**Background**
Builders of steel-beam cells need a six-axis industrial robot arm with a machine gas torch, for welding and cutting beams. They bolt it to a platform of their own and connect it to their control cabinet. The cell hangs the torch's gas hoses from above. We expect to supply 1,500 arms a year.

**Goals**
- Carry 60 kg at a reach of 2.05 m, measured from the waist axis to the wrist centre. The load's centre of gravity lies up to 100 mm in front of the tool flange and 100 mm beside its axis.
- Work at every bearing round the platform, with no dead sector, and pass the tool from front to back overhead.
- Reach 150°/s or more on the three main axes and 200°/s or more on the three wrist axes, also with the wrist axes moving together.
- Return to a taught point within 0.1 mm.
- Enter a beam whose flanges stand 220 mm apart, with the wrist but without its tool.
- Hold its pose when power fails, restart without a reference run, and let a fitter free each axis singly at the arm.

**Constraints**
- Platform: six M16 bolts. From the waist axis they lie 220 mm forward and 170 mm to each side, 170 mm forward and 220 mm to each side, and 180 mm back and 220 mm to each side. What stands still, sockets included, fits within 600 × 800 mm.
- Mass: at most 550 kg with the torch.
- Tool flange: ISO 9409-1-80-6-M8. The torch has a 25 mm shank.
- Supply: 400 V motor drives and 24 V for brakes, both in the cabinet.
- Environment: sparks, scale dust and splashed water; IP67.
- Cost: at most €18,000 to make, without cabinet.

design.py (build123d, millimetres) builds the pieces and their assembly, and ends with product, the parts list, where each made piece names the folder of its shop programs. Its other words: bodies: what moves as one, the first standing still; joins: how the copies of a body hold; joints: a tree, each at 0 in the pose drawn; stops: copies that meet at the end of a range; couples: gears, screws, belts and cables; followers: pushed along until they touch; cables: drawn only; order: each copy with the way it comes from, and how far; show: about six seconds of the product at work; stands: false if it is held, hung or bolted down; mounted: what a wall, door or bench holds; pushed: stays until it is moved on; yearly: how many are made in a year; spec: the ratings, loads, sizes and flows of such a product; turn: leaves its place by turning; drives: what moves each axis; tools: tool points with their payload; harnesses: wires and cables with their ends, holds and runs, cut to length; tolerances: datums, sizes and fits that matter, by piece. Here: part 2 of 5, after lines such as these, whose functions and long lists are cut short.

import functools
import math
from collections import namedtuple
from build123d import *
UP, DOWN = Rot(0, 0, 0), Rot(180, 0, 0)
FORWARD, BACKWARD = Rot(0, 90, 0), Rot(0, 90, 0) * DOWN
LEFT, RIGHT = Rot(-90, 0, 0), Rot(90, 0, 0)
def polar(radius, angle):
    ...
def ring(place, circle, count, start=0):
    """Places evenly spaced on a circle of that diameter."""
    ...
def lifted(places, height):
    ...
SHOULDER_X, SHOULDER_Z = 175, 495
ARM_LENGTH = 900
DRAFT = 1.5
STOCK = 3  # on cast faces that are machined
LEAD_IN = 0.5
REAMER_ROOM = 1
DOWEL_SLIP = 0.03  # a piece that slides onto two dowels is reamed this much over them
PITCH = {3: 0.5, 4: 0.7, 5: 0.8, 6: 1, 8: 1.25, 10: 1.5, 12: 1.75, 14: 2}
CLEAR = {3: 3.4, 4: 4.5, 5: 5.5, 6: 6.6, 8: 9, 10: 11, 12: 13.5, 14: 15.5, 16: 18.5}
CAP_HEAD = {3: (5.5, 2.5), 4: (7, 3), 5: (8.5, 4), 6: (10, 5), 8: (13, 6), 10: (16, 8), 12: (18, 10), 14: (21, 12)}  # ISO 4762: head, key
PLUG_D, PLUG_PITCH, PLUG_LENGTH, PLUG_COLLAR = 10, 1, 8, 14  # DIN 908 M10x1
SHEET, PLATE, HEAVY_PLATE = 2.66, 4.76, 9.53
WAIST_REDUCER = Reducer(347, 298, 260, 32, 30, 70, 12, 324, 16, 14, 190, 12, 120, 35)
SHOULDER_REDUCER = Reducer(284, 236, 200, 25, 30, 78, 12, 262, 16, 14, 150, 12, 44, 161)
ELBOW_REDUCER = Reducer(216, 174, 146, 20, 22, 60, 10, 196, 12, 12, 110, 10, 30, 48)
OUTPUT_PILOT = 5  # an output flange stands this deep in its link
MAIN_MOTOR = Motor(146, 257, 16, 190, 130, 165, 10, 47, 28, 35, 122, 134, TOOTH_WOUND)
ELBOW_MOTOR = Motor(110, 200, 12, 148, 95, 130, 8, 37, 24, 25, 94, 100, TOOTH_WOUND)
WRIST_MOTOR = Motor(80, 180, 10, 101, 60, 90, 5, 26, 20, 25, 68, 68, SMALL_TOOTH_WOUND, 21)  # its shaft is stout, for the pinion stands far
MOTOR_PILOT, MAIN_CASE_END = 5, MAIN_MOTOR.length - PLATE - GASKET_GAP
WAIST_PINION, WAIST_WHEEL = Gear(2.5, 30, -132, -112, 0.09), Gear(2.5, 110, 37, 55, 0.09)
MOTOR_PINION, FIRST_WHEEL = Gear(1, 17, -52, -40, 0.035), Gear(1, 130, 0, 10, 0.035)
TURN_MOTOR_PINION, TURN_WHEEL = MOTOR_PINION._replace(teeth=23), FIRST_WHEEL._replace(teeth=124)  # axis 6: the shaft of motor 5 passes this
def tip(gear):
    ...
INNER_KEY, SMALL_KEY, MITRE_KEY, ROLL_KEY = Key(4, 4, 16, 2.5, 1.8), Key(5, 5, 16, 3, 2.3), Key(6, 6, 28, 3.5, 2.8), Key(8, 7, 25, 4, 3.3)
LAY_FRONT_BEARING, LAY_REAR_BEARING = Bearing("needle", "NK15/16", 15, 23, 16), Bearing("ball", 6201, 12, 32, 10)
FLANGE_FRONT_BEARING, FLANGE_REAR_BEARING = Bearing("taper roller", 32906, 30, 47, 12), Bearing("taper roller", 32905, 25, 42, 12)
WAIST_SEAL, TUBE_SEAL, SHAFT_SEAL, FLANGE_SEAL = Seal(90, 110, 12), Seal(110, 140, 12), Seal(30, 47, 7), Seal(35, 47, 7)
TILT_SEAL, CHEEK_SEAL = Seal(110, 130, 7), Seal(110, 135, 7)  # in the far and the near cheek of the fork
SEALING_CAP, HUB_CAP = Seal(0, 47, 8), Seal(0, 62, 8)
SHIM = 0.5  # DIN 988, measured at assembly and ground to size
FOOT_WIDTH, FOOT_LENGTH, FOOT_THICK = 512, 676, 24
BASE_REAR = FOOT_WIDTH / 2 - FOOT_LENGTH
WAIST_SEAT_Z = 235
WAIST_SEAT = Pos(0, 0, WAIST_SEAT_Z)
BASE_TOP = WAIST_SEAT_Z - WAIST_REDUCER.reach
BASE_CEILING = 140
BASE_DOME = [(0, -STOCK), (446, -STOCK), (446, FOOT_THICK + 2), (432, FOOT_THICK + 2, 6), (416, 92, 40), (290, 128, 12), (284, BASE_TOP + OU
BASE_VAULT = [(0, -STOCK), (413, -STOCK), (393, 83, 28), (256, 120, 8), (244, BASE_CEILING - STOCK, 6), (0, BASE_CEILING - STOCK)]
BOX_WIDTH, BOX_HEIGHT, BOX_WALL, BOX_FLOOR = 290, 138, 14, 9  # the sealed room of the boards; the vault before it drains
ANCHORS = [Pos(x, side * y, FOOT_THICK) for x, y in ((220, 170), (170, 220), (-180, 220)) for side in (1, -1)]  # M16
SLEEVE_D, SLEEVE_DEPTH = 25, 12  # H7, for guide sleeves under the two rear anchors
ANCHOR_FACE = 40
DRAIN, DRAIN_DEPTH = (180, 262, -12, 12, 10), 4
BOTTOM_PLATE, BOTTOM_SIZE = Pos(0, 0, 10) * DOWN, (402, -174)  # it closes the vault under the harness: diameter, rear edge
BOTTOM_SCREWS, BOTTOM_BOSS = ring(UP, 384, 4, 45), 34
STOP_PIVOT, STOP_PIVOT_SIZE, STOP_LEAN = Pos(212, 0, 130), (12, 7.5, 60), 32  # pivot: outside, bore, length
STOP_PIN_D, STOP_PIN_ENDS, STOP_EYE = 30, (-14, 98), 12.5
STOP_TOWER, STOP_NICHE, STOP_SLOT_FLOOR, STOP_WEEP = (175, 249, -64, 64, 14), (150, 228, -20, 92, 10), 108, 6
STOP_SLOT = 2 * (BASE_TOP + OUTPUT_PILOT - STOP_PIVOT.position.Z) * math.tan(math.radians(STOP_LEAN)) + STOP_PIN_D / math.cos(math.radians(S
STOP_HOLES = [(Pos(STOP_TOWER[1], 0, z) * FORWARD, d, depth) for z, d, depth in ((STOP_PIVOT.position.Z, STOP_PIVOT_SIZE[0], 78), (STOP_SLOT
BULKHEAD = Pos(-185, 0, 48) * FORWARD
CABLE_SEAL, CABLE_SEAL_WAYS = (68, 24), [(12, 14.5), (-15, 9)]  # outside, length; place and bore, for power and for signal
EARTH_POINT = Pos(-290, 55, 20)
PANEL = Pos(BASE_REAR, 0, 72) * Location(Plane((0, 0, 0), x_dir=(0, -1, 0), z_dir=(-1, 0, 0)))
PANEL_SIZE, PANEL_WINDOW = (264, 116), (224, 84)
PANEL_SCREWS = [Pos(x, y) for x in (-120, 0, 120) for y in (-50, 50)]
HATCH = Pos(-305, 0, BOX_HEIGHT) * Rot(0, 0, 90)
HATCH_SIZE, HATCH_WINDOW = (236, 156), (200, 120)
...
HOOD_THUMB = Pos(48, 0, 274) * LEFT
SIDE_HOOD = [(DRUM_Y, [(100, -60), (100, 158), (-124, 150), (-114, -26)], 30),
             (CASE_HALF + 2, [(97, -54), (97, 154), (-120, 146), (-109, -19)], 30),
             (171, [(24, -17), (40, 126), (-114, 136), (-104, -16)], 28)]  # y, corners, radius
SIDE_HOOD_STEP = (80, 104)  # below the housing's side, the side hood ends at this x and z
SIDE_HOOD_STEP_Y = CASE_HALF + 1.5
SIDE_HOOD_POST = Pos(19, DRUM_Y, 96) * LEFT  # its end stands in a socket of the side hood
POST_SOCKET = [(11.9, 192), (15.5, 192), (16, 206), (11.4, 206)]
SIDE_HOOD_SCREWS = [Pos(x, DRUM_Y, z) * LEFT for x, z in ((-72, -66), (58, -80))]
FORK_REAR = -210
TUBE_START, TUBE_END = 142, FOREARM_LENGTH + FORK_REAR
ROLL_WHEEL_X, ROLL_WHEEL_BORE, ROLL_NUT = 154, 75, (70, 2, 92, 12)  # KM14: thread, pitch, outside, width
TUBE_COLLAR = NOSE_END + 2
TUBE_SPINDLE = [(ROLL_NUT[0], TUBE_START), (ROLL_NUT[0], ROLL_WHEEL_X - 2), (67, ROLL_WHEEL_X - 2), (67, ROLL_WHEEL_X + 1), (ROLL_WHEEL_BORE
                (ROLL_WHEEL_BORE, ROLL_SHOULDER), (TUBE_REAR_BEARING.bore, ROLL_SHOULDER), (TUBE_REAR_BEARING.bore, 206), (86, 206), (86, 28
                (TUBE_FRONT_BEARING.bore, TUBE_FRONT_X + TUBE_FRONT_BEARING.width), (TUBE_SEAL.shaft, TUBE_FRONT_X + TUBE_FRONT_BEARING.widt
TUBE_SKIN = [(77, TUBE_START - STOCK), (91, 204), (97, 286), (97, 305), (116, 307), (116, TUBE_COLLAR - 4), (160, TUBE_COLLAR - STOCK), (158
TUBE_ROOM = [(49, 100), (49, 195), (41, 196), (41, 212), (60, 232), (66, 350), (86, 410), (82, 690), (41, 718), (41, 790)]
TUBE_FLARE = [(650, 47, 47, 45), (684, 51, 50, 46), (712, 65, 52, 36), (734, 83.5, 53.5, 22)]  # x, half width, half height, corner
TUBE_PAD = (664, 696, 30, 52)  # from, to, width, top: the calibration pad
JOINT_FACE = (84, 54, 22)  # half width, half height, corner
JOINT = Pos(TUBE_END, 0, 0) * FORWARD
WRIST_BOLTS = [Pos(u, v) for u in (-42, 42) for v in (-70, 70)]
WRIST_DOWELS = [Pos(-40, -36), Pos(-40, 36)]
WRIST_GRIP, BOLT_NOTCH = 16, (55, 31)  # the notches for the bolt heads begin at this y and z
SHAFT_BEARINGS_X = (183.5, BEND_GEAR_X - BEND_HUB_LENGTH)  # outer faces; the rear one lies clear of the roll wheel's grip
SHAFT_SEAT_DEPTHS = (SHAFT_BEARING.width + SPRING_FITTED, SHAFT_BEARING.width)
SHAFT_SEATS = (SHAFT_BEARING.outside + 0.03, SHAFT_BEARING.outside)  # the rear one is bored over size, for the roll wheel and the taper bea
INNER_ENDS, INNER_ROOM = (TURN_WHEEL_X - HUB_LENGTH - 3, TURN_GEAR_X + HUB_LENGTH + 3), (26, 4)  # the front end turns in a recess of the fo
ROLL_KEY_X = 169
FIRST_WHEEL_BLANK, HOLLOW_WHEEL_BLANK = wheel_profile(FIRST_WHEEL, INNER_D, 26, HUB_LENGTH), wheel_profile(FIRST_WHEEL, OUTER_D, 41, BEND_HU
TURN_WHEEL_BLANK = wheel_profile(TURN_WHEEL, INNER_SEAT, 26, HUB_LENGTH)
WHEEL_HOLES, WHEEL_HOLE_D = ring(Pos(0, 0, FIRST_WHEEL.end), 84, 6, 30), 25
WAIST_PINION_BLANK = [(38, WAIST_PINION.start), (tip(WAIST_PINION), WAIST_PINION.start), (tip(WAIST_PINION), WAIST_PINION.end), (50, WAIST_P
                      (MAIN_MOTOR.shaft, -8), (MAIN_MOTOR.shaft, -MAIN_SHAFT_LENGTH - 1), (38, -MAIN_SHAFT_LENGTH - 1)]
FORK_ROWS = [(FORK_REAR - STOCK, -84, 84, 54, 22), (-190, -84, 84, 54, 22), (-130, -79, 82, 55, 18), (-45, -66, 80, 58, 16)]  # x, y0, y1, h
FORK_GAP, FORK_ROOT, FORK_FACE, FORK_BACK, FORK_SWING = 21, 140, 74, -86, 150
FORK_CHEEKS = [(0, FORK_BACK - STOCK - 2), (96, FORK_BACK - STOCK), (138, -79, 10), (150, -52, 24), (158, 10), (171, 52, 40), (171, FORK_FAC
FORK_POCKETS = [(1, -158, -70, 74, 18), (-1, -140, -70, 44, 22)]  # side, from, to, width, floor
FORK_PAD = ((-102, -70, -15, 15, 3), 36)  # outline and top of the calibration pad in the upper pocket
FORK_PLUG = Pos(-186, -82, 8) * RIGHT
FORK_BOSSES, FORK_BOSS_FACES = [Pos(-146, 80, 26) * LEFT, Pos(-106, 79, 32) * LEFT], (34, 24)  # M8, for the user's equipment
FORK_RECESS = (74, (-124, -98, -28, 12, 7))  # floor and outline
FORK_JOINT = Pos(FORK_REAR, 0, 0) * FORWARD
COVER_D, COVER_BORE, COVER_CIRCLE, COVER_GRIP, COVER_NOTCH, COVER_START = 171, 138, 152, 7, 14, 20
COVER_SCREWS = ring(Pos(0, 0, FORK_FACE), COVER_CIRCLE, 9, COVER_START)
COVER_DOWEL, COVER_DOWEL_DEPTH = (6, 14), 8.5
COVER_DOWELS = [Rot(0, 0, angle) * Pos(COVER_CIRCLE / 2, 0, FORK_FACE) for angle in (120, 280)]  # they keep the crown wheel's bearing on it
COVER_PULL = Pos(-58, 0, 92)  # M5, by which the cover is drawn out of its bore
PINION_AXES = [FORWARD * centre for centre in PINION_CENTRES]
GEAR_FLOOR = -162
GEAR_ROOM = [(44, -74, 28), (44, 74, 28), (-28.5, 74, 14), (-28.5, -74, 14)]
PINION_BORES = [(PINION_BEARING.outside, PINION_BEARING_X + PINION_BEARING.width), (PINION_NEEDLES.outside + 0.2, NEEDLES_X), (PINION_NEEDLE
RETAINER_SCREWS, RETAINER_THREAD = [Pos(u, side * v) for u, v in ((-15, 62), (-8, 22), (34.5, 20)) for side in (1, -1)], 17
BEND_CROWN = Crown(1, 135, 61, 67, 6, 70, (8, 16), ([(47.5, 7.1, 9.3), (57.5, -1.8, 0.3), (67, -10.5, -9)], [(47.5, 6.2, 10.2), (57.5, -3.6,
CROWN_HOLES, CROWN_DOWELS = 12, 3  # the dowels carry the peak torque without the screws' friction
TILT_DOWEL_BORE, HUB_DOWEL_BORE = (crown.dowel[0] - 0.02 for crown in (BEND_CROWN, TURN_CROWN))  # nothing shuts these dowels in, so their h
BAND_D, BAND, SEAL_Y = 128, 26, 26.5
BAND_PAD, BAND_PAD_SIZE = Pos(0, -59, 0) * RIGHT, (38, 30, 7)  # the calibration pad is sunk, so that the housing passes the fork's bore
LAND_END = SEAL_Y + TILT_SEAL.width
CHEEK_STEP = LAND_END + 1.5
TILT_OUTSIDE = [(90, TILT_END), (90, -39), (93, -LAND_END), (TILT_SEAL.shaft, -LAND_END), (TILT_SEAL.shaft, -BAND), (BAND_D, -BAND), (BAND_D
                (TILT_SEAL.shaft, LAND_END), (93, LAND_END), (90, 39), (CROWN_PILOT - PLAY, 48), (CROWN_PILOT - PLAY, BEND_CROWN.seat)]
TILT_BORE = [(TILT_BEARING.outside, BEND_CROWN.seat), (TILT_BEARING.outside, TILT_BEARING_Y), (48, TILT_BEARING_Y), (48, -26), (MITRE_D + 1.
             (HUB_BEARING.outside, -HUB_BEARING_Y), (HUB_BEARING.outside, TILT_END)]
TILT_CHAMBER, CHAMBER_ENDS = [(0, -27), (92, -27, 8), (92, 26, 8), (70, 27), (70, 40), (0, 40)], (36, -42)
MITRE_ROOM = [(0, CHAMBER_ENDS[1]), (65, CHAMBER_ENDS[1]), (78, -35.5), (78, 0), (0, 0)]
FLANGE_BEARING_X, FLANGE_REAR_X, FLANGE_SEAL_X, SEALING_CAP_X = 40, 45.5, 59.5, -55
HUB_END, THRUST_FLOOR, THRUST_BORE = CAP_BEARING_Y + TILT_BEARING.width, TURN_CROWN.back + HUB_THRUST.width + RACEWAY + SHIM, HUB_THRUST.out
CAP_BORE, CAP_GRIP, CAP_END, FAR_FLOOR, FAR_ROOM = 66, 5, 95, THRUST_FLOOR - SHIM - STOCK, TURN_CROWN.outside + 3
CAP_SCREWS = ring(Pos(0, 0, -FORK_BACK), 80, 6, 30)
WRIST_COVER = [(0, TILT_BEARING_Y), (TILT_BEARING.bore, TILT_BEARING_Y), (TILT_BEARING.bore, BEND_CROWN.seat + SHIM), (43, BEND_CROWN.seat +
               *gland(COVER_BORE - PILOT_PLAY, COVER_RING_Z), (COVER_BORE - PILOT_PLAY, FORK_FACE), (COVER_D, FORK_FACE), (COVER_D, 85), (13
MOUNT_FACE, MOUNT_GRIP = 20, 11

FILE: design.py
MOUNT_EARTH = Pos(-56, 0, 4) * BACKWARD  # the screw in the rim takes the earth lead of a tool
MOUNT_EARTH_THREAD = 7.5  # its hole ends short of the dowel's
TORCH_LEAN = 15
TORCH = Pos(144, 0, -8) * Rot(0, -TORCH_LEAN, 0)
TORCH_D, SLEEVE_FLAT = 25, 19
TORCH_SLEEVE = [(TORCH_D + 0.1, 0), (42, 0), (42, 146), (TORCH_D + 0.1, 146)]
TORCH_HEAD, TORCH_TIP, TORCH_THREAD = -20, 232, 12
TORCH_BODY = [(0, TORCH_HEAD - 10), (TORCH_THREAD, TORCH_HEAD - 10), (TORCH_THREAD, TORCH_HEAD), (30, TORCH_HEAD), (30, 0), (TORCH_D, 0), (TORCH_D, 208), (22, 208), (22, 214), (TORCH_D, 214), (TORCH_D, 228),
              (21, TORCH_TIP), (TORCH_THREAD, TORCH_TIP), (TORCH_THREAD, TORCH_TIP - 12), (0, TORCH_TIP - 12)]
NOZZLE = [(3, TORCH_TIP - 10), (TORCH_THREAD, TORCH_TIP - 10), (TORCH_THREAD, TORCH_TIP), (15, TORCH_TIP), (15, 262), (10, 277), (3, 277)]
VALVE_BLOCK, HOSE_WAY = (64, 44, 28), Rot(0, 0, 10)
TORCH_PORTS = [(HOSE_WAY * Pos(x, y, z) * FORWARD, d) for x, y, z, d in ((4, -13, -92, 11), (4, 0, -78, 11), (4, 13, -92, 11), (32, 0, -34, 5))]  # three gas hoses, igniter lead
BRACKET_THICK, TORCH_BRACKET_WIDTH = 14, 44
SLEEVE_SCREWS, SLEEVE_DOWELS = ([Pos(-SLEEVE_FLAT, 0, z) * BACKWARD for z in stations] for stations in ((15.5, 27), (7, 42)))
MOUNT_DOWELS, TORCH_DOWEL, TORCH_DOWEL_END = [Pos(x, 0, MOUNT_FACE) for x in (-20, 28)], (5, 12), 5  # pressed into the bracket, from which they stand out this far
SLEEVE_FLAT_LENGTH = 70
SET_SCREWS = [Pos(0, -21, z) * RIGHT for z in (24, 122)]


# ================================================================ features
def side(y):
    """The plane across y on which sketches read (x, z)."""
    return Plane.XZ.offset(-y)


def outline(*corners):
    """A sketch through corners (u, v) or (u, v, radius)."""
    anticlockwise = sum(a[0] * b[1] - a[1] * b[0] for a, b in zip(corners, corners[1:] + corners[:1])) > 0
    with BuildSketch() as sketch:
        Polygon(*[corner[:2] for corner in corners[::1 if anticlockwise else -1]], align=None)
        for u, v, radius in [corner for corner in corners if len(corner) > 2]:
            fillet(sketch.vertices().sort_by_distance((u, v, 0))[0], radius)
    return sketch.sketch


def oblong(u0, u1, v0, v1, radius):
    return outline((u0, v0, radius), (u1, v0, radius), (u1, v1, radius), (u0, v1, radius))


def centred(width, height, radius):
    return oblong(-width / 2, width / 2, -height / 2, height / 2, radius)


def parted(y0, y1, half, radius):
    """A rounded section whose sides lean in from the parting at half height."""
    lean = half * math.tan(math.radians(DRAFT))
    return outline((y0, 0), (y0 + lean, -half, radius), (y1 - lean, -half, radius), (y1, 0), (y1 - lean, half, radius), (y0 + lean, half, radius))


def chamfered(profile, size=LEAD_IN):
    """The profile, which runs anticlockwise, with a lead-in at each square outer corner."""
    points = []
    for before, here, after in zip(profile[-1:] + profile, profile, profile[1:] + profile):
        a, b = Vector((before[0] - here[0]) / 2, before[1] - here[1]), Vector((after[0] - here[0]) / 2, after[1] - here[1])
        if here[0] and len(here) == 2 and abs(a.dot(b)) < 1e-6 and a.cross(b).Z < 0 and min(a.length, b.length) > 3.4 * size:
            points += [(here[0] + 2 * size * v.X / v.length, here[1] + size * v.Y / v.length) for v in (a, b)]
        else:
            points.append(here)
    return points


def turn(profile, place=UP, mode=Mode.ADD):
    """Revolves a profile about the z of that place."""
    section = place * (Plane.XZ * outline(*[(d / 2, *rest) for d, *rest in profile]))
    revolve(section.faces(), Axis.Z.located(place), mode=mode)


def sleeve(bore, outside, start, end):
    return [(bore, start), (outside, start), (outside, end), (bore, end)]


def stud(places, d, height, mode=Mode.ADD):
    with Locations(*places):
        Cylinder(d / 2, height, align=(Align.CENTER, Align.CENTER, Align.MIN), mode=mode)


def boss(places, d, depth, stock=0):
    """Drafted bosses whose faces lie at the places."""
    with Locations(*lifted(places, stock)):
        Cone(d / 2 + 0.1 * (depth + stock), d / 2, depth + stock, align=(Align.CENTER, Align.CENTER, Align.MAX))


def drill(places, d, depth):
    stud(lifted(places, -depth), d, depth, Mode.SUBTRACT)


def ream(places, d, depth):
    drill(places, d, depth)
    drill(places, round(d - 0.2, 1), depth + REAMER_ROOM)


def spot_face(places, d, height=10):
    stud(places, d, height, Mode.SUBTRACT)


def seat(place, d, depth):
    """A bore with a lead-in."""
    turn([(0, -depth), (d, -depth), (d, -LEAD_IN), (d + 2 * LEAD_IN, 0), (0, 0)], place, Mode.SUBTRACT)


def tap(places, d, depth, pitch=None, drilled=None):
    """Tapped holes, drilled three pitches deeper unless another depth is given."""
    pitch = pitch or PITCH[d]
    drill(places, d, depth)
    drill(places, round(d - pitch + 0.01, 1), drilled or depth + 3 * pitch)


def tap_blind(places, d, depth):
    """Tapped holes with a flat floor, which stop short of an oil room or a sealed room."""
    tap(places, d, depth, drilled=depth + 2 * PITCH[d])


def face_off(place, width=1000, height=None):
    """Takes the stock off a face."""
    with Locations(place):
        Box(width, height or width, 40, align=(Align.CENTER, Align.CENTER, Align.MIN), mode=Mode.SUBTRACT)


def case_bolts(reducer, place):
    return ring(place, reducer.circle, reducer.count, 180 / reducer.count)


def output_bolts(reducer, place):
    return ring(place, reducer.out_circle, reducer.out_count)


def motor_bolts(motor, place):
    return ring(place, motor.circle, 4, 45)


def crown_holes(crown, z, count=CROWN_HOLES):
    return ring(Pos(0, 0, z), crown.circle, count, 180 / CROWN_HOLES)


def crown_screws(crown, z):
    return [place for k, place in enumerate(crown_holes(crown, z)) if k % (CROWN_HOLES // CROWN_DOWELS)]


def crown_dowels(crown, z):
    return crown_holes(crown, z, CROWN_DOWELS)


def key_place(key, shaft, z):
    """Where a key lies in a shaft about z: on the floor of its keyway, toward +x."""
    return Pos(shaft / 2 - key.shaft, 0, z) * FORWARD


def shaft_keyways(key, shaft, stations, axis=UP):
    for z in stations:
        with BuildSketch(Plane(axis * key_place(key, shaft, z))) as slot:
            SlotOverall(key.length, key.width)
        extrude(slot.sketch, key.height, mode=Mode.SUBTRACT)


def hub_keyway(key, bore, start, end):
    extrude(Pos(0, 0, start) * outline((0, -key.width / 2), (bore / 2 + key.hub, -key.width / 2), (bore / 2 + key.hub, key.width / 2), (0, key.width / 2)), end - start, mode=Mode.SUBTRACT)


def half_tooth(radius, pitch, thickness, pressure):
    """Half the angle of an involute tooth at that radius, in degrees."""
    base = pitch * math.cos(math.radians(pressure))
    involute = lambda r: math.tan(math.acos(min(base / r, 1))) - math.acos(min(base / r, 1))
    return math.degrees(thickness / (2 * pitch) + involute(pitch) - involute(radius))


def tooth_ring(teeth, root, flank):
    """A gear's outline with a tooth on +x; flank: radius and half angle at the foot, the middle and the top."""
    edges, (foot, wide) = [], flank[0]
    for angle in (360 * k / teeth for k in range(teeth)):
        rising, falling = [polar(r, angle - a) for r, a in flank], [polar(r, angle + a) for r, a in flank[::-1]]
        gap = [falling[-1], polar(root, angle + wide), polar(root, angle + 360 / teeth - wide), polar(foot, angle + 360 / teeth - wide)]
        edges += [Edge.make_three_point_arc(*rising), Edge.make_line(rising[-1], falling[0]), Edge.make_three_point_arc(*falling)]
        edges += [Edge.make_line(a, b) for a, b in zip(gap, gap[1:]) if math.dist(a, b) > 1e-6]
    return Face(Wire(edges))


def toothed(teeth, root, pitch, top, thickness, pressure=20):
    foot = max(root, pitch * math.cos(math.radians(pressure)))
    return tooth_ring(teeth, root, [(r, half_tooth(r, pitch, thickness, pressure)) for r in (foot, (foot + top) / 2, top)])


def cut_teeth(gear):
    pitch = gear.module * gear.teeth / 2
    thickness = gear.module * (math.pi / 2 + 2 * gear.shift * math.tan(math.radians(20))) - gear.backlash
    teeth = toothed(gear.teeth, pitch - gear.module * (1.25 - gear.shift), pitch, tip(gear) / 2 + 0.1, thickness)
    gaps = Face(Wire.make_circle(tip(gear)), [teeth.outer_wire()])
    extrude(Pos(0, 0, gear.start) * gaps, gear.end - gear.start, dir=(0, 0, 1), mode=Mode.SUBTRACT)


# ================================================================ castings
@functools.cache
def base_blank():
    half, box = FOOT_WIDTH / 2, BOX_WIDTH / 2
    foot = [(BASE_REAR - 5, box + 18, 10), (-235, box + 18, 30), (-215, half, 30), (-130, half, 30), (0, 226, 200), (140, half, 30), (190, half, 40), (half, 190, 40), (half, 140, 30)]
    with BuildPart() as base:
        extrude(Plane.XY.offset(-STOCK) * outline(*foot, (230, 0, 200), *[(x, -y, r) for x, y, r in foot[::-1]]), FOOT_THICK + STOCK + 2, taper=DRAFT)
        fillet(base.edges().group_by(Axis.Z)[-1], 5)
        turn(BASE_DOME)
        with BuildPart() as housing:
            extrude(Plane.XY.offset(-STOCK) * oblong(BASE_REAR - 5.6, -100, -box, box, 14), BOX_HEIGHT + 2 * STOCK, taper=DRAFT)
            fillet(housing.edges().group_by(Axis.Z)[-1], 8)
        extrude(Plane.XY.offset(-STOCK) * oblong(*STOP_TOWER), BASE_TOP + OUTPUT_PILOT + 2 * STOCK, taper=DRAFT)
        for angle in (45, 138, -45, -138):  # ribs out to the feet
            loft([Rot(0, 0, angle) * Pos(0, 0, z) * oblong(170, reach, -width, width, 4) for z, reach, width in ((FOOT_THICK, 285, 9), (96, 196, 6))])
    return base.part


@functools.cache
def base_room():
    inside, front, rear = BOX_WIDTH / 2 - BOX_WALL, BULKHEAD.position.X + BOX_WALL / 2, BULKHEAD.position.X - BOX_WALL / 2
    with BuildPart() as room:
        extrude(Plane.XY.offset(-STOCK) * oblong(BASE_REAR + 18, -110, -inside, inside, 14), BOX_HEIGHT - BOX_WALL + STOCK, taper=DRAFT)
        fillet(room.edges().group_by(Axis.Z)[-1], 6)
        turn(BASE_VAULT)
        extrude(side(0) * oblong(*STOP_NICHE), STOP_TOWER[3] - 20, both=True)
        extrude(side(0) * outline((BASE_REAR, -10), (front, -10), (front, BOX_HEIGHT), (rear, BOX_HEIGHT), (rear, BOX_FLOOR, 3), (BASE_REAR, BOX_FLOOR)), BOX_WIDTH, both=True, mode=Mode.SUBTRACT)
        stud(on(BOTTOM_PLATE, BOTTOM_SCREWS, -20), BOTTOM_BOSS, 20 + STOCK, Mode.SUBTRACT)
        turn([(0, -12), (28, -12), (22, 2), (0, 2)], EARTH_POINT, Mode.SUBTRACT)
        stud([BULKHEAD * Pos(0, 0, -BOX_WALL)], CABLE_SEAL[0], 2 * BOX_WALL)
        extrude(PANEL * centred(*PANEL_WINDOW, 12), 24, both=True)
        extrude(HATCH * centred(*HATCH_WINDOW, 12), 20, both=True)
        stud([UP], CABLE_TUBE_D - 2 * STOCK, BASE_TOP + 30)
    return room.part


def stop_slot():
    return Pos(STOP_PIVOT.position.X, 0, STOP_SLOT_FLOOR) * centred(STOP_PIN_D + 0.4, STOP_SLOT, 10)


def make_base():
    with BuildPart() as base:
        add(base_blank())
        add(base_room(), mode=Mode.SUBTRACT)
        face_off(DOWN)
        face_off(Pos(0, 0, BASE_TOP + OUTPUT_PILOT))
        face_off(PANEL)
        face_off(HATCH * Pos(0, 20), BOX_WIDTH + 10, HATCH_SIZE[1] + 50)
        extrude(oblong(*DRAIN), DRAIN_DEPTH, mode=Mode.SUBTRACT)
        extrude(stop_slot(), 70, mode=Mode.SUBTRACT)
        for place, d, depth in STOP_HOLES:
            drill([place], d, depth)
        seat(Pos(0, 0, BASE_TOP + OUTPUT_PILOT), WAIST_REDUCER.output, OUTPUT_PILOT)
        seat(Pos(0, 0, BASE_TOP), CABLE_TUBE_D, 40)
        bolts = output_bolts(WAIST_REDUCER, Pos(0, 0, BASE_CEILING) * DOWN)
        drill(bolts, CLEAR[WAIST_REDUCER.out_bolt], 30)
        spot_face(bolts, 26)
        drill(ANCHORS, CLEAR[16], FOOT_THICK)
        spot_face(ANCHORS, ANCHOR_FACE)
        drill(lifted(ANCHORS[-2:], SLEEVE_DEPTH - FOOT_THICK), SLEEVE_D, SLEEVE_DEPTH)
        spot_face(on(BOTTOM_PLATE, BOTTOM_SCREWS), BOTTOM_BOSS + 2)
        drill(on(BOTTOM_PLATE, BOTTOM_SCREWS), 6, 20)
        spot_face([EARTH_POINT], 26)
        tap([EARTH_POINT], 5, 10)
        tap_blind([PANEL * p for p in PANEL_SCREWS], 6, 11.5)
        tap_blind([HATCH * p for p in HATCH_SCREWS], 6, 9.5)
    return base.part


def cheek_outline():
    with BuildSketch() as sketch:
        with Locations((SHOULDER_X, SHOULDER_Z)):
            Circle(CHEEK_R)
        add(outline(*CHEEK_FOOT, *[(SHOULDER_X + u, SHOULDER_Z + v) for u, v in (polar(CHEEK_R - 0.5, -12), polar(CHEEK_R - 0.5, 205))]))
    return sketch.sketch


@functools.cache
def frame_blank():
    x, top = WAIST_MOTOR.position.X, WAIST_MOTOR.position.Z
    mark = oblong(SHOULDER_X - 36, SHOULDER_X + 18, SHOULDER_Z + 138, SHOULDER_Z + 162, 10)
    with BuildPart() as frame:
        extrude(side(0) * cheek_outline(), -150, taper=DRAFT)
        extrude(Plane.YZ * outline(*CHEEK_SLOPE), 400, mode=Mode.SUBTRACT)
        extrude(outline(*CHEEK_PLAN), 700, mode=Mode.SUBTRACT)
        extrude(side(0) * cheek_outline(), STOCK - CHEEK_Y, taper=DRAFT)
        turn(DECK, Rot(0, 0, 180))
        extrude(WAIST_SEAT * (Plane.YZ * outline((-200, -2), (0, -5.7), (200, -2), (200, -20), (-200, -20))), 200, both=True, mode=Mode.SUBTRACT)  # draft
        with BuildPart():  # pedestal of the waist motor
            extrude(side(0) * oblong(x - PEDESTAL / 2 - 2, x + PEDESTAL / 2 + 2, WAIST_SEAT_Z + 14, top + STOCK + 2, 4), PEDESTAL / 2, both=True, taper=DRAFT)
            extrude(Pos(x, 0) * centred(PEDESTAL + 6, PEDESTAL + 2, 18), 500, mode=Mode.INTERSECT)
        with BuildPart():  # end stop of the waist
            extrude(side(0) * oblong(*WAIST_LUG), WAIST_LUG_SIDES[1], both=True, taper=DRAFT)
            flank = list(zip(WAIST_LUG_SIDES, WAIST_LUG[2:4]))
            extrude(Plane.YZ * outline(*flank, *[(-y, z) for y, z in flank[::-1]]), -300, mode=Mode.INTERSECT)
        extrude(side(0) * outline(*CHIN_RIB), 6, both=True, taper=4)
        extrude(side(0) * mark, 36, taper=4)  # lug for the zero mark
        extrude(side(0) * mark, -3, taper=4)
        extrude(side(0) * oblong(*MAST_LUG, 16), -MAST_Y - STOCK, taper=DRAFT)
        extrude(side(0) * oblong(*MAST_LUG, 16), 30, taper=DRAFT)
        struck = BUFFER_PLATE + BUFFER_SIZE[2] + BUFFER_SEATS[0].position.Y * math.tan(math.radians(DRAFT))
        for hand, limit, overrun in zip((-1, 1), SHOULDER_RANGE, STOP_OVERRUNS):  # end stops of the shoulder
            flank = Pos(SHOULDER_X, 0, SHOULDER_Z) * Rot(0, limit + hand * (overrun + WEDGE_ANGLE), 0)
            for corners, top in ((SHOULDER_LUG, LUG_TOP), (LUG_WEB, CHEEK_Y - STOCK)):
                extrude(flank * (side(0) * outline(*[(hand * (struck + u), *rest) for u, *rest in corners])), -top, taper=DRAFT)
        extrude(REST_PAD * Pos(0, 0, -20) * centred(*REST_PAD_SIZE, 8), 20 + STOCK, taper=3)
        extrude(FRAME_BRACKET * Pos(0, 0, BRACKET_Y) * centred(*FRAME_BRACKET_PAD), STOCK - BRACKET_Y, taper=DRAFT)
    return frame.part


@functools.cache
def frame_room():
    bore = WAIST_REDUCER.body - 2 * STOCK
    with BuildPart() as room:
        turn([(0, 220), (bore, 220), (bore, DECK_CEILING, 4), (98, DECK_CEILING), (98, DECK_Z + 4), (0, DECK_Z + 4)])
        turn([(0, WELL_FLOOR), (PINION_WELL, WELL_FLOOR, 5), (PINION_WELL, 412), (0, 412)], Pos(WAIST_MOTOR.position.X, 0))
    return room.part


@functools.cache
def frame_dish():
    bore, floor = SHOULDER_REDUCER.body - 2 * STOCK, CHEEK_Y + SHOULDER_REDUCER.pilot + 2 - SHOULDER_MOTOR.position.Y - STOCK
    with BuildPart() as dish:
        turn([(0, -56), (bore, -56), (bore, floor, 4), (70, floor), (70, 2), (DISH_D - 6, 2, 12), (DISH_D + 6, 92), (0, 92)], SHOULDER_MOTOR)
        with BuildPart(mode=Mode.SUBTRACT):
            for place in DISH_PLUGS:
                boss([place], 24, place.position.Y - SHOULDER_MOTOR.position.Y, 2)
    return dish.part


@functools.cache
def frame_pockets():
    """They core out the root of the cheek, from back to front."""
    with BuildPart() as pockets:
        extrude(NAPE_POCKET * centred(38, 76, 14), 85)
        extrude(NAPE_POCKET * oblong(*NAPE_TONGUE), -NAPE_TONGUE_LENGTH)
        extrude(side(CHEEK_Y - 2 * STOCK) * outline(*CHIN_POCKET), -104)
    return pockets.solids().sort_by(Axis.X)


def shoulder_motor_seat():
    return SHOULDER_MOTOR * centred(MAIN_MOTOR.side + 6, MAIN_MOTOR.side + 6, 16)


def mast_seat():
    return MAST * Pos(4, 6, PLATE) * DOWN * centred(68, 72, 10)


def make_frame():
    oil_plugs = [*DISH_PLUGS, WAIST_PLUG]
    with BuildPart() as frame:
        add(frame_blank())
        add([frame_room(), frame_dish(), *frame_pockets()], mode=Mode.SUBTRACT)
        spot_face([WAIST_SEAT * DOWN], DECK_FACE, 40)
        spot_face([SHOULDER_SEAT * DOWN], SHOULDER_REDUCER.flange + 4, 30)
        for reducer, place in ((WAIST_REDUCER, WAIST_SEAT * DOWN), (SHOULDER_REDUCER, SHOULDER_SEAT * DOWN)):
            seat(place, reducer.body, reducer.pilot + 2)
            tap_blind(case_bolts(reducer, place), reducer.bolt, 23)
        drill([Pos(0, 0, DECK_CEILING) * DOWN], WAIST_SEAL.outside, WAIST_SEAL.width)
        face_off(WAIST_MOTOR, PEDESTAL + 20)
        extrude(shoulder_motor_seat(), 10, mode=Mode.SUBTRACT)
        for place in (WAIST_MOTOR, SHOULDER_MOTOR):
            seat(place, MAIN_MOTOR.pilot, MOTOR_PILOT + 1)
            tap_blind(motor_bolts(MAIN_MOTOR, place), MAIN_MOTOR.bolt, 16.5)
        spot_face(oil_plugs, 28)
        tap(oil_plugs, PLUG_D, 11, PLUG_PITCH, drilled=52)
        extrude(mast_seat(), 10, mode=Mode.SUBTRACT)
        tap([MAST * p * Pos(0, 0, PLATE) * DOWN for p in MAST_SCREWS], 6, 12)
        face_off(FRAME_BRACKET, *FRAME_BRACKET_SEAT)
        face_off(REST_PAD)
        tap([FRAME_BRACKET * p for p in BRACKET_SCREWS], 6, 12)
    return frame.part


def arm_outline(y, low, high):
    """The lower arm seen from the side: two arcs and their tangents."""
    lean = math.degrees(math.asin((low - high) / ARM_LENGTH))
    (a, b), (c, d) = polar(low, lean), polar(high, lean)
    with BuildSketch(side(y)) as sketch:
        with BuildLine():
            ThreePointArc((-a, b), (0, -low), (a, b))
            Line((a, b), (c, ARM_LENGTH + d))
            ThreePointArc((c, ARM_LENGTH + d), (0, ARM_LENGTH + high), (-c, ARM_LENGTH + d))
            Line((-c, ARM_LENGTH + d), (-a, b))
        make_face()
    return sketch.sketch

@functools.cache
def lower_arm_blank():
    (_, low, high), (ridge, width), floor_y = ARM_NEAR[0], ARM_RIDGE, ARM_SEAT_Y + OUTPUT_PILOT + STOCK
    with BuildPart() as arm:
        loft([arm_outline(*row) for row in ARM_NEAR], ruled=True)
        fillet([e for e in arm.edges().filter_by(Plane.XZ) if e.center().Y > ARM_PARTING + 1], 12)
        loft([arm_outline(*row) for row in ARM_FAR])
        loft([arm_outline(ARM_PARTING + dy, low + out, high + out) for dy, out in ((width + 4, -3), (width - 2, ridge - 0.5), (0, ridge), (2 - width, ridge - 0.5), (-width - 4, -6))], ruled=True)
        extrude(side(ARM_PARTING) * oblong(90, ARM_PAD[2], *ARM_PAD[:2], 4), 16, both=True, taper=4)
        extrude(Pos(0, ARM_RECESS_Y) * (Plane.YZ * outline((0, 0), (0, ARM_STEP_Z, 4), (60, ARM_STEP_Z + 3), (60, 0))), 150, both=True, mode=Mode.SUBTRACT)
        with BuildSketch(Plane(ARM_OVAL)):
            SlotOverall(*ARM_OVAL_SIZE[:2])
        extrude(amount=ARM_OVAL_SIZE[2], taper=20, mode=Mode.SUBTRACT)
        for z, _, radius, length in ARM_HUBS:
            floor = Pos(0, floor_y, z)
            turn([(0, 0), (2 * radius, 0, 4), (2 * radius + 4, 60), (0, 60)], floor * LEFT, Mode.SUBTRACT)
            extrude(floor * (Plane.YZ * outline((0, 0), (0, length, 4), (60, length * 1.03), (60, 0))), 150, both=True, mode=Mode.SUBTRACT)
        root, top = (-DAMPER_SETBACK - (floor_y + rise - DAMPER_Y) * math.tan(math.radians(DRAFT)) for rise in (0, 60))
        for hand in (-1, 1):  # shoulders for the dampers
            extrude(Pos(0, floor_y, ARM_LENGTH) * Rot(0, hand * DAMPER_SLOPE, 0) * (Plane.YZ * outline((0, 0), (0, root, 4), (60, top), (60, 0))), hand * 200, mode=Mode.SUBTRACT)
        middle, slope = BUFFER_SEATS[0].position.Y, math.tan(math.radians(WEDGE_ANGLE))
        spread = (middle - ARM_PARTING) * math.tan(math.radians(DRAFT)) / math.cos(math.radians(WEDGE_ANGLE))
        flank = [(z * slope + spread, z, 3) for z in (WEDGE_FOOT, ARM_STEP_Z + 6)]
        extrude(side(ARM_PARTING) * outline(*flank, *[(-x, *rest) for x, *rest in flank[::-1]]), ARM_PARTING - WEDGE_TOP, taper=DRAFT)
    return arm.part


@functools.cache
def lower_arm_room():
    with BuildPart() as room:
        loft([arm_outline(*row) for row in ARM_ROOM], ruled=True)
        extrude(side(0) * outline(*ARM_ROOM_PLAN, *[(-x, *rest) for x, *rest in ARM_ROOM_PLAN[::-1]]), 250, mode=Mode.INTERSECT)
        ceiling, end = ARM_RECESS_Y - RECESS_WALL, ARM_STEP_Z + RECESS_WALL
        extrude(Plane.YZ * outline((ceiling, 0), (ceiling, end - 10, 12), (ARM_FACE, end + 20), (ARM_FACE, 0)), 150, both=True, mode=Mode.SUBTRACT)
        for z in ARM_WINDOWS:
            extrude(Pos(0, ARM_PARTING, z) * LEFT * centred(*ARM_WINDOW), ARM_FACE - ARM_PARTING)
        for z in ARM_PORTS:
            extrude(Pos(0, ARM_PARTING, z) * RIGHT * centred(*ARM_PORT), ARM_PARTING - ARM_BACK)
    return room.part


def clip_seat(place):
    return place * centred(36, BRACKET_WIDTH + 8, 7)


def make_lower_arm():
    with BuildPart() as arm:
        add(lower_arm_blank())
        add(lower_arm_room(), mode=Mode.SUBTRACT)
        for z, reducer, _, _ in ARM_HUBS:
            inner, outer = Pos(0, ARM_SEAT_Y + OUTPUT_PILOT, z) * LEFT, Pos(0, ARM_BOLT_Y, z) * RIGHT
            spot_face([inner], reducer.output + 12, STOCK + 1)
            seat(inner, reducer.output, OUTPUT_PILOT)
            spot_face([outer], reducer.out_circle + 30, 30)
            drill(output_bolts(reducer, outer), CLEAR[reducer.out_bolt], 30)
        face_off(ARM_PAD_FACE, 90)
        tap(BUFFER_SEATS + DAMPER_SEATS, 8, BUFFER_THREAD)
        for place in ARM_CLIPS:
            extrude(clip_seat(place), 5, mode=Mode.SUBTRACT)
            tap([place * p for p in BRACKET_SCREWS], 6, 12)
    return arm.part


def case_outline(inset=0, low=CASE_LOW, low_corner=CASE_CORNER):
    y, top, corner = CASE_HALF - inset, CASE_HIGH - inset, CASE_CORNER - inset
    return outline((-y, low + inset, low_corner - inset), (y, low + inset, low_corner - inset), (y, top, corner), (-y, top, corner))


@functools.cache
def elbow_housing_blank():
    motor, parting, far = ELBOW_MOTOR_SEAT.position, DRUM_Y + STOCK, ELBOW_SEAT_Y - STOCK
    rear, front = CASE_REAR - 2, CASE_SEAM + 2
    with BuildPart() as housing:
        extrude(Plane.YZ * outline((far, CASE_LOW, CASE_CORNER), (parting, CASE_LOW - 1.5), (CASE_HALF, CASE_LOW + 1, CASE_CORNER),
                                   (CASE_HALF, CASE_HIGH - 1, CASE_CORNER), (parting, CASE_HIGH + 1.5), (far, CASE_HIGH, CASE_CORNER)), 200)
        extrude(outline((rear, -100), (front, -100), (front + 3, parting), (front, 100), (rear, 100), (rear - 3, parting)), 400, mode=Mode.INTERSECT)
        with BuildSketch(side(parting)):  # drum of the reducer, with the motor's seat and the web to the gear case
            Circle(DRUM_D / 2 + 1)
            with Locations((motor.X, motor.Z)):
                RectangleRounded(ELBOW_MOTOR.side + 6, ELBOW_MOTOR.side + 6, 14)
            add(outline((0, -40), (116, GLAND_LOW - 3, 6), (116, 110), (0, 110)))
        extrude(amount=parting - far, taper=DRAFT)
        extrude(side(parting) * oblong(rear - 2, GLAND_WALL + 4, GLAND_LOW - 2, 70, 6), parting - CASE_HALF + 1, taper=1)  # wall for the cable gland
        extrude(side(parting) * oblong(MOTOR_PADS[0][0] - 6, CASE_FLOOR - 4, PAD_LOW + 1.5, 278, 5), parting - 83, taper=1)  # stock for the motor seats
        extrude(side(parting) * oblong(MOTOR_PADS[0][0] - 6, CASE_FLOOR - 4, PAD_LOW + 1.5, 278, 5), 4, taper=30)
        boss(CASE_BOSSES, 24, 10, 2)
        extrude(side(CASE_HALF - 1) * oblong(*CASE_PAD), -5, taper=20)
        extrude(ELBOW_LUG * Pos(0, 0, STOCK) * centred(*ELBOW_LUG_SIZE[:2], ELBOW_LUG_FILLET), ELBOW_LUG_SIZE[2] - STOCK, taper=DRAFT)
        fillet(housing.edges(Select.LAST).group_by(Axis.Y)[-1], ELBOW_LUG_FILLET)
    return housing.part


@functools.cache
def gear_room():
    with BuildPart() as room:
        stud([axis * Pos(0, 0, CASE_FLOOR) for axis in (ROLL_AXIS, LAY_AXIS)], tip(FIRST_WHEEL) + 6, 52)
        stud([Pos(CASE_FLOOR, s.position.Y, s.position.Z) * FORWARD for s in WRIST_MOTOR_SEATS[1:]], 34, 52)
    return room.part


@functools.cache
def drum_room():
    with BuildPart() as room:
        turn([(0, -STOCK), (DRUM_ROOM, -STOCK), (DRUM_ROOM - 2 * STOCK, DRUM_DEPTH - STOCK, 4), (0, DRUM_DEPTH - STOCK)], ELBOW_SEAT)
    return room.part


def far_side():
    with BuildSketch(Plane(ELBOW_LUG)) as sketch:
        Rectangle(1000, 1000)
        RectangleRounded(*ELBOW_LUG_FOOT, mode=Mode.SUBTRACT)
    return sketch.sketch


def drum_face():
    return side(DRUM_Y) * oblong(-170, SIDE_HOOD_STEP[0] + 1, -120, PAD_LOW, 26)


def gland_plate_seat():
    return GLAND_SEAT * oblong(-GLAND_PLATE_SIZE[0] / 2 - 1, 52, -GLAND_PLATE_SIZE[1] / 2 - 16, GLAND_PLATE_SIZE[1] / 2 + 0.5, 7)


def rear_steps():
    """The faces round the two raised motor seats."""
    rim = [(-116, REAR_FACE_LOW, 10), (-116, 302, 10), (104, 302, 10), (104, REAR_FACE_LOW, 10)]
    return [Plane.YZ.offset(x) * outline((corners[0][0], REAR_FACE_LOW, 10), *corners, (corners[-1][0], REAR_FACE_LOW, 10), *rim)
            for x, (_, corners) in zip((MOTOR_PADS[1][0], CASE_REAR), MOTOR_PADS)]


def make_elbow_housing():
    with BuildPart() as housing:
        add(elbow_housing_blank())
        add([gear_room(), drum_room()], mode=Mode.SUBTRACT)
        face_off(Pos(CASE_SEAM, 0, 0) * FORWARD)
        extrude(far_side(), STOCK, mode=Mode.SUBTRACT)
        extrude(drum_face(), -10, mode=Mode.SUBTRACT)
        extrude(Plane.YZ.offset(MOTOR_PADS[0][0]) * oblong(-20, 130, PAD_LOW, 330, 25), -20, mode=Mode.SUBTRACT)
        for floor in rear_steps():
            extrude(floor, -40, mode=Mode.SUBTRACT)
        seat(ELBOW_SEAT * DOWN, ELBOW_REDUCER.body, ELBOW_REDUCER.pilot + 2)
        drill([ELBOW_SEAT * DOWN], DRUM_ROOM, DRUM_DEPTH)
        tap(case_bolts(ELBOW_REDUCER, ELBOW_SEAT * DOWN), ELBOW_REDUCER.bolt, 21)
        seat(ELBOW_MOTOR_SEAT, ELBOW_MOTOR.pilot, MOTOR_PILOT + 1)
        drill([ELBOW_MOTOR_SEAT], ELBOW_MOTOR_WAY, 16)
        tap_blind(motor_bolts(ELBOW_MOTOR, ELBOW_MOTOR_SEAT), ELBOW_MOTOR.bolt, 10)
        for place in WRIST_MOTOR_SEATS:
            seat(place, WRIST_MOTOR.pilot, MOTOR_PILOT + 1)
            drill([place], PINION_WAY, CASE_FLOOR + 2 - place.position.X)
            tap_blind(motor_bolts(WRIST_MOTOR, place), WRIST_MOTOR.bolt, 7.2)
        lay_seat = LAY_AXIS * Pos(0, 0, CASE_FLOOR)
        seat(lay_seat, LAY_REAR_BEARING.outside, LAY_REAR_BEARING.width)
        drill([lay_seat], LAY_REAR_BEARING.outside - 6, LAY_REAR_BEARING.width + 1)
        tap(CASE_BOLTS, 8, 18)
        ream(CASE_DOWELS, DOWEL[0], DOWEL[1] / 2)
        spot_face(CASE_BOSSES, 28)
        tap(CASE_BOSSES, 8, 12)
        tap([FILL_PLUG], PLUG_D, 11, PLUG_PITCH, drilled=36)
        extrude(gland_plate_seat(), 12, mode=Mode.SUBTRACT)
        drill([GLAND_SEAT], GLAND_PORT, 26)
        tap(on(GLAND_SEAT, GLAND_PLATE_SCREWS), 6, 9)
        tap(SIDE_HOOD_SCREWS, 6, 12)
        tap([*HOOD_POSTS, SIDE_HOOD_POST], POST_THREAD, 15)
        tap(DRUM_PLUGS, PLUG_D, 11, PLUG_PITCH, drilled=16)
    return housing.part


@functools.cache
def nose_blank():
    with BuildPart() as nose:
        extrude(Plane.YZ.offset(CASE_SEAM - STOCK) * case_outline(), CASE_FRONT - CASE_SEAM + STOCK, taper=1)
        fillet(nose.edges().group_by(Axis.X)[-1], 10)
        for floor in bolt_pockets():
            extrude(floor, CASE_FRONT - CASE_SEAM - CASE_GRIP, taper=-DRAFT, mode=Mode.SUBTRACT)
        turn(NOSE_CONE, ROLL_AXIS)
    return nose.part


@functools.cache
def nose_room():
    with BuildPart() as room:
        turn([(0, CASE_SEAM - 9), (156, CASE_SEAM - 9), (156, CASE_ROOF - STOCK, 4), (102, CASE_ROOF - STOCK), (102, TUBE_REAR_X), (116, TUBE_FRONT_X), (116, NOSE_END + 9), (0, NOSE_END + 9)], ROLL_AXIS)
    return room.part


def bolt_pockets():
    """Floors of the pockets for the bolt heads."""
    return [place * Pos(0, math.copysign(POCKET_Y + 15, place.position.Y) - place.position.Y, CASE_GRIP + 2) * centred(POCKET_WIDTH, 30, POCKET_CORNER) for place in CASE_BOLTS]


def nose_bracket_seat():
    return Pos(NOSE_BRACKET.position) * Pos(-BRACKET_FOOT - 2, -9, 0) * FORWARD * centred(BRACKET_WIDTH + 16, 18, 6.5)


def make_nose():
    bore = chamfered([(400, CASE_SEAM), (400, NOSE_END), *NOSE_BORE])[4:]
    with BuildPart() as nose:
        add(nose_blank())
        face_off(Pos(CASE_SEAM, 0, 0) * BACKWARD)
        face_off(Pos(NOSE_END, 0, 0) * FORWARD)
        turn([(0, CASE_SEAM), (0, NOSE_END), *bore], ROLL_AXIS, Mode.SUBTRACT)
        seat(LAY_CUP_AXIS * Pos(0, 0, CASE_SEAM) * DOWN, LAY_CUP_D, LAY_CUP_END - CASE_SEAM)
        seat(LAY_CUP_AXIS * Pos(0, 0, LAY_CUP_END) * DOWN, CUP_STEM, CUP_NUT_X - LAY_CUP_END)
        spot_face([LAY_CUP_AXIS * Pos(0, 0, CUP_NUT_X)], CUP_FLUTE, NOSE_END - CUP_NUT_X)
        extrude(nose_bracket_seat(), CASE_FRONT - CASE_SEAM - CASE_GRIP, mode=Mode.SUBTRACT)
        spot_face(lifted(CASE_BOLTS, CASE_GRIP), CAP_HEAD[8][0] + 2, STOCK)
        drill(lifted(CASE_BOLTS, CASE_GRIP), CLEAR[8], CASE_GRIP)
        ream([p * DOWN for p in CASE_DOWELS], DOWEL[0] + DOWEL_SLIP, DOWEL[1] / 2 + 1)
        spot_face([DRAIN_PLUG], PLUG_COLLAR + 4)
        tap([DRAIN_PLUG], PLUG_D, 11, PLUG_PITCH, drilled=70)
        tap([NOSE_CLAMP], 8, 16)
        tap([NOSE_BRACKET * p for p in BRACKET_SCREWS], 6, 12)
    return nose.part


@functools.cache
def forearm_tube_blank():
    (half, high, corner), end = JOINT_FACE, TUBE_END + STOCK
    with BuildPart() as tube:
        turn([(0, TUBE_SKIN[0][1] - 1), *TUBE_SKIN, (0, TUBE_SKIN[-1][1])], FORWARD)
        loft([Plane.YZ.offset(x) * parted(-y, y, z, r) for x, y, z, r in TUBE_FLARE])
        with BuildPart():  # flange
            extrude(Plane.YZ.offset(TUBE_END - WRIST_GRIP) * parted(-half, half, high, corner), 30)
            extrude(side(0) * outline((700, -60), (end - 1, -60), (end + 1, 0), (end - 1, 60), (700, 60)), 100, both=True, mode=Mode.INTERSECT)
        extrude(Pos(0, 0, 40) * oblong(*TUBE_PAD[:2], -TUBE_PAD[2] / 2, TUBE_PAD[2] / 2, 4), TUBE_PAD[3] - 39, taper=5)
    return tube.part


def bolt_notches(flip):
    """Floors of the notches for the heads of the wrist bolts, above or below."""
    return [flip * Pos(0, 0, BOLT_NOTCH[1]) * oblong(688, TUBE_END - WRIST_GRIP + 1, y0, y1, 6.5) for y0, y1 in ((BOLT_NOTCH[0], 94), (-94, -BOLT_NOTCH[0]))]


def make_forearm_tube():
    spindle = chamfered([(0, TUBE_START), *TUBE_SPINDLE, (200, TUBE_COLLAR), (0, 400)])[1:-1]
    with BuildPart() as tube:
        add(forearm_tube_blank())
        turn([(0, TUBE_ROOM[0][1]), *TUBE_ROOM, (0, TUBE_ROOM[-1][1])], FORWARD, Mode.SUBTRACT)
        turn([(0, 100), (0, TUBE_START), *spindle, (200, 100)], FORWARD, Mode.SUBTRACT)
        face_off(JOINT)
        for end, x, bore, room in zip((Pos(TUBE_START, 0, 0) * BACKWARD, JOINT), SHAFT_BEARINGS_X, SHAFT_SEATS, SHAFT_SEAT_DEPTHS):
            depth = abs(x - end.position.X) + room
            seat(end, bore, depth)
            seat(end * Pos(0, 0, -depth), SHAFT_SEAL.outside, SHAFT_SEAL.width + 1)
        shaft_keyways(ROLL_KEY, ROLL_WHEEL_BORE, [ROLL_KEY_X], FORWARD)
        for floor in bolt_notches(UP) + bolt_notches(DOWN):
            extrude(floor, 40, mode=Mode.SUBTRACT)
        drill([JOINT * p for p in WRIST_BOLTS], CLEAR[8], WRIST_GRIP)
        ream([JOINT * p for p in WRIST_DOWELS], DOWEL[0], DOWEL[1] / 2)
    return tube.part


@functools.cache
def wrist_fork_blank():
    rear = FORK_REAR - STOCK
    with BuildPart() as fork:
        loft([Plane.YZ.offset(x) * parted(*row) for x, *row in FORK_ROWS])
        extrude(side(0) * outline((rear + 1.5, -60), (rear + 0.1, 0), (rear + 1.5, 60), (rear - 9, 60), (rear - 9, -60)), 100, both=True, mode=Mode.SUBTRACT)
        for way, start, end, width, floor in FORK_POCKETS:
            with BuildPart(mode=Mode.SUBTRACT) as pocket:
                extrude(Pos(0, 0, way * 64) * (DOWN if way > 0 else UP) * oblong(start, end + 30, -width / 2 - 2, width / 2 + 2, 16), 64 - floor, taper=10)
                fillet(pocket.edges().group_by(Axis.Z)[0 if way > 0 else -1], 6)
        extrude(oblong(*FORK_PAD[0]), FORK_PAD[1], taper=3)
        turn(FORK_CHEEKS, LEFT)
    return fork.part


@functools.cache
def fork_room():
    cap = CAP_BORE - 2 * STOCK
    with BuildPart() as room:
        extrude(side(0) * outline((0, 0), polar(120, -FORK_SWING), (-40, -90), (90, -90), (90, 90), (-40, 90), polar(120, FORK_SWING)), FORK_GAP, both=True)
        turn([(0, -94), (cap, -94), (cap, -FAR_FLOOR), (FAR_ROOM, -FAR_FLOOR, 2), (FAR_ROOM, -28.5), (136, -FORK_GAP),  # the cone leads the far seal in
              (FORK_ROOT, -FORK_GAP), (FORK_ROOT, FORK_GAP), (FAR_ROOM, FORK_GAP), (FAR_ROOM, 29), (132, 39), (132, 84), (0, 84)], LEFT)
    return room.part


@functools.cache
def fork_gear_room():
    with BuildPart() as room:
        with BuildSketch(Plane(FORK_JOINT * Pos(0, 0, -2 * STOCK))):
            add(outline(*GEAR_ROOM))
            offset(amount=-STOCK)
        extrude(amount=GEAR_FLOOR - FORK_REAR + STOCK)
    return room.part


def fork_recess():
    return side(FORK_RECESS[0]) * oblong(*FORK_RECESS[1])


def make_wrist_fork():
    face, back, floor = Pos(0, FORK_FACE, 0) * LEFT, Pos(0, FORK_BACK, 0) * RIGHT, Pos(0, 0, GEAR_FLOOR)
    with BuildPart() as fork:
        add(wrist_fork_blank())
        add(fork_room(), mode=Mode.SUBTRACT)
        face_off(FORK_JOINT * DOWN)
        spot_face([face], COVER_D + 6, 20)
        spot_face([back], 140)
        seat(face, COVER_BORE, FORK_FACE - CHEEK_STEP)
        seat(Pos(0, CHEEK_STEP, 0) * LEFT, CHEEK_SEAL.outside, CHEEK_STEP - SEAL_Y)
        drill([face], TILT_SEAL.outside, FORK_FACE + LAND_END)
        spot_face([Pos(0, -THRUST_FLOOR, 0) * LEFT], THRUST_BORE)
        seat(back, CAP_BORE, 20)
        extrude(FORK_JOINT * outline(*GEAR_ROOM), GEAR_FLOOR - FORK_REAR, mode=Mode.SUBTRACT)
        for axis in PINION_AXES:
            for start, (d, end) in zip((GEAR_FLOOR, PINION_BORES[0][1]), PINION_BORES):
                seat(axis * Pos(0, 0, start) * DOWN, d, end - start)
            for d, end in PINION_BORES[2:]:
                drill([axis * floor * DOWN], d, end - GEAR_FLOOR)
        drill([FORWARD * floor * DOWN], *INNER_ROOM)
        tap_blind([LEFT * p for p in COVER_SCREWS], 6, 10.5)
        ream(on(LEFT, COVER_DOWELS), COVER_DOWEL[0], COVER_DOWEL[1] / 2)
        tap_blind([RIGHT * p for p in CAP_SCREWS], 5, 8.2)
        tap([FORWARD * floor * p * DOWN for p in RETAINER_SCREWS], 6, RETAINER_THREAD)
        tap([FORK_JOINT * p * DOWN for p in WRIST_BOLTS], 8, 22)
        ream([FORK_JOINT * p * DOWN for p in WRIST_DOWELS], DOWEL[0] + DOWEL_SLIP, DOWEL[1] / 2 + 1)
        extrude(fork_recess(), -12, mode=Mode.SUBTRACT)
        for place, d in zip([FORK_PLUG, *FORK_BOSSES], (24, *FORK_BOSS_FACES)):
            spot_face([place], d)
        tap(FORK_BOSSES, 8, 14)
        drill([FORK_PLUG], PLUG_D, 11)
    return fork.part


@functools.cache
def tilt_chamber():
    with BuildPart() as room:
        turn(TILT_CHAMBER)
        with Locations((sum(CHAMBER_ENDS) / 2, 0)):
            Box(CHAMBER_ENDS[0] - CHAMBER_ENDS[1], 200, 200, mode=Mode.INTERSECT)
        turn(MITRE_ROOM, FORWARD)
    return room.part


def make_tilt_housing():
    """Built about axis 5; the flange shaft runs along x."""
    with BuildPart() as housing:
        turn(chamfered(TILT_OUTSIDE + TILT_BORE))
        add(tilt_chamber(), mode=Mode.SUBTRACT)
        for way, bearing, x in ((FORWARD, FLANGE_FRONT_BEARING, FLANGE_BEARING_X), (BACKWARD, FLANGE_REAR_BEARING, FLANGE_REAR_X)):
            mouth = way * Pos(0, 0, BAND_D / 2)
            drill([mouth], bearing.outside, BAND_D / 2 - x + SHIM)
            drill([mouth], bearing.outside - 6, BAND_D / 2 - CHAMBER_ENDS[0] + 2)
        spot_face([Pos(SEALING_CAP_X, 0) * BACKWARD], SEALING_CAP.outside)
        extrude(BAND_PAD * centred(*BAND_PAD_SIZE), 10, mode=Mode.SUBTRACT)
        tap_blind(crown_screws(BEND_CROWN, BEND_CROWN.seat), BEND_CROWN.screw, 11.5)
        ream(crown_dowels(BEND_CROWN, BEND_CROWN.seat), TILT_DOWEL_BORE, BEND_CROWN.dowel[1] - BEND_CROWN.back + BEND_CROWN.seat)
    return housing.part


def cover_notches():
    """Floors of the notches for the screw heads, open to the rim."""
    with BuildSketch() as slot:
        SlotCenterToCenter(14, COVER_NOTCH)
    return [place * Rot(0, 0, COVER_START + 360 * k / len(COVER_SCREWS)) * Pos(7, 0, COVER_GRIP) * slot.sketch for k, place in enumerate(COVER_SCREWS)]


def make_wrist_cover():
    with BuildPart() as cover:
        turn(chamfered(WRIST_COVER))
        for floor in cover_notches():
            extrude(floor, 20, mode=Mode.SUBTRACT)
        drill(lifted(COVER_SCREWS, COVER_GRIP), CLEAR[6], COVER_GRIP)
        drill([p * DOWN for p in COVER_DOWELS], COVER_DOWEL[0] + DOWEL_SLIP, COVER_DOWEL_DEPTH)
        tap([COVER_PULL], 5, 10)
    return cover.part

# ================================================================ moulded hoods
@functools.cache
def hood_body(inset=0):
    """The hood's skin, or with an inset the room inside it; a scoop leads to each screw."""
    with BuildPart() as hood:
        extrude(Plane.YZ.offset(CASE_REAR) * case_outline(inset, HOOD_LOW, 14), HOOD_REAR - CASE_REAR + inset, taper=1)
        fillet(hood.edges().group_by(Axis.X)[0], 9 - inset)
        for post, length in HOOD_SEATS:
            mouth = post * Pos(0, 0, CASE_REAR - HOOD_REAR + 3) * DOWN
            with BuildPart(mode=Mode.PRIVATE) as scoop:
                extrude(mouth * oblong(-13 - inset, 50, -14 - inset, 14 + inset, 12 + inset), CASE_REAR - HOOD_REAR + 3 - length - HOOD_WALL + inset, taper=3)
                fillet(scoop.edges().group_by(Axis.X)[-1], HOOD_FILLET + inset)
            whole = hood.part
            add(scoop.part, mode=Mode.SUBTRACT)
            if inset:
                fillet(new_edges(whole, scoop.part, combined=hood.part), HOOD_FILLET)
    return hood.part


@functools.cache
def hood_notch(rear, near, top, corner):
    with BuildPart() as notch:
        extrude(Plane.YZ.offset(CASE_REAR) * oblong(-110, near, 90, top, corner), rear - CASE_REAR, taper=SHUT_OFF)
    return notch.part


@functools.cache
def hood_thumb():
    """The shallow finger recess on the near shoulder."""
    with BuildPart() as thumb:
        extrude(HOOD_THUMB * Pos(0, 0, 110) * DOWN * outline((17, -13, 3), (17, 13, 3), (-20, 13, 12), (-20, -13, 12)), 50, taper=2)
        add(hood_body(1.2), mode=Mode.SUBTRACT)
    return thumb.part


def make_hood():
    with BuildPart() as hood:
        add(hood_body())
        add([hood_body(HOOD_WALL), *[hood_notch(*notch) for notch in HOOD_NOTCHES], hood_thumb()], mode=Mode.SUBTRACT)
        drill(HOOD_SCREWS, CLEAR[5], HOOD_WALL)
    return hood.part


@functools.cache
def side_hood_body(inset=0):
    top = SIDE_HOOD[-1][0]
    with BuildPart() as hood:
        for y, corners, radius in SIDE_HOOD:
            with BuildSketch(side(min(y, top - inset))):
                add(outline(*[(*corner, radius) for corner in corners]))
                if inset:
                    offset(amount=-inset * (0.9 if y == top else 1.15))
        loft(ruled=True)
        fillet(hood.edges().group_by(Axis.Y)[-1], 6 - inset)
    return hood.part


@functools.cache
def side_hood_step():
    """What housing and hood take up of the side hood's outline."""
    x, z = SIDE_HOOD_STEP
    with BuildPart() as step:
        extrude(side(DRUM_Y) * outline((x - 5, -110), (150, -110), (150, 200), (-160, 200), (-160, z - 5), (x - 5, z - 5)), DRUM_Y - SIDE_HOOD_STEP_Y, taper=SHUT_OFF)
    return step.part


@functools.cache
def side_hood_flange():
    with BuildPart() as flange:
        extrude(side(DRUM_Y) * outline((-92, -10), (-84, -76, 12), (72, -94, 12), (74, -10)), -HOOD_WALL)
        stud(SIDE_HOOD_SCREWS, CLEAR[6], HOOD_WALL, Mode.SUBTRACT)
        stud(DRUM_PLUGS[1:], PLUG_COLLAR + 4, HOOD_WALL, Mode.SUBTRACT)
    return flange.part


@functools.cache
def side_hood_skin():
    with BuildPart() as skin:
        add([side_hood_body(), side_hood_flange()])
        fillet(new_edges(side_hood_body(), side_hood_flange(), combined=skin.part).group_by(Axis.Y)[-1], HOOD_FILLET)
    return skin.part


@functools.cache
def side_hood_room():
    with BuildPart() as room:
        add(side_hood_body(HOOD_WALL))
        turn(POST_SOCKET, SIDE_HOOD_POST, Mode.SUBTRACT)
        fillet(room.edges(Select.LAST).group_by(Axis.Y)[-1].sort_by(SortBy.LENGTH)[-1], HOOD_FILLET / 2)
    return room.part


def make_side_hood():
    with BuildPart() as hood:
        add(side_hood_skin())
        add([side_hood_room(), side_hood_step()], mode=Mode.SUBTRACT)
    return hood.part


# ================================================================ turned pieces and gears
def turned(profile):
    with BuildPart() as part:
        turn(chamfered(profile))
    return part.part


def wheel(gear, profile, key, holes=()):
    with BuildPart() as part:
        turn(chamfered(profile))
        cut_teeth(gear)
        hub_keyway(key, min(d for d, _ in profile), min(z for _, z in profile), max(z for _, z in profile))
        if holes:
            drill(holes, WHEEL_HOLE_D, gear.end)
    return part.part


def make_waist_pinion():
    return wheel(WAIST_PINION, WAIST_PINION_BLANK, ROLL_KEY)


def make_first_wheel():
    return wheel(FIRST_WHEEL, FIRST_WHEEL_BLANK, SMALL_KEY, WHEEL_HOLES)


def make_turn_wheel():
    return wheel(TURN_WHEEL, TURN_WHEEL_BLANK, INNER_KEY, WHEEL_HOLES)
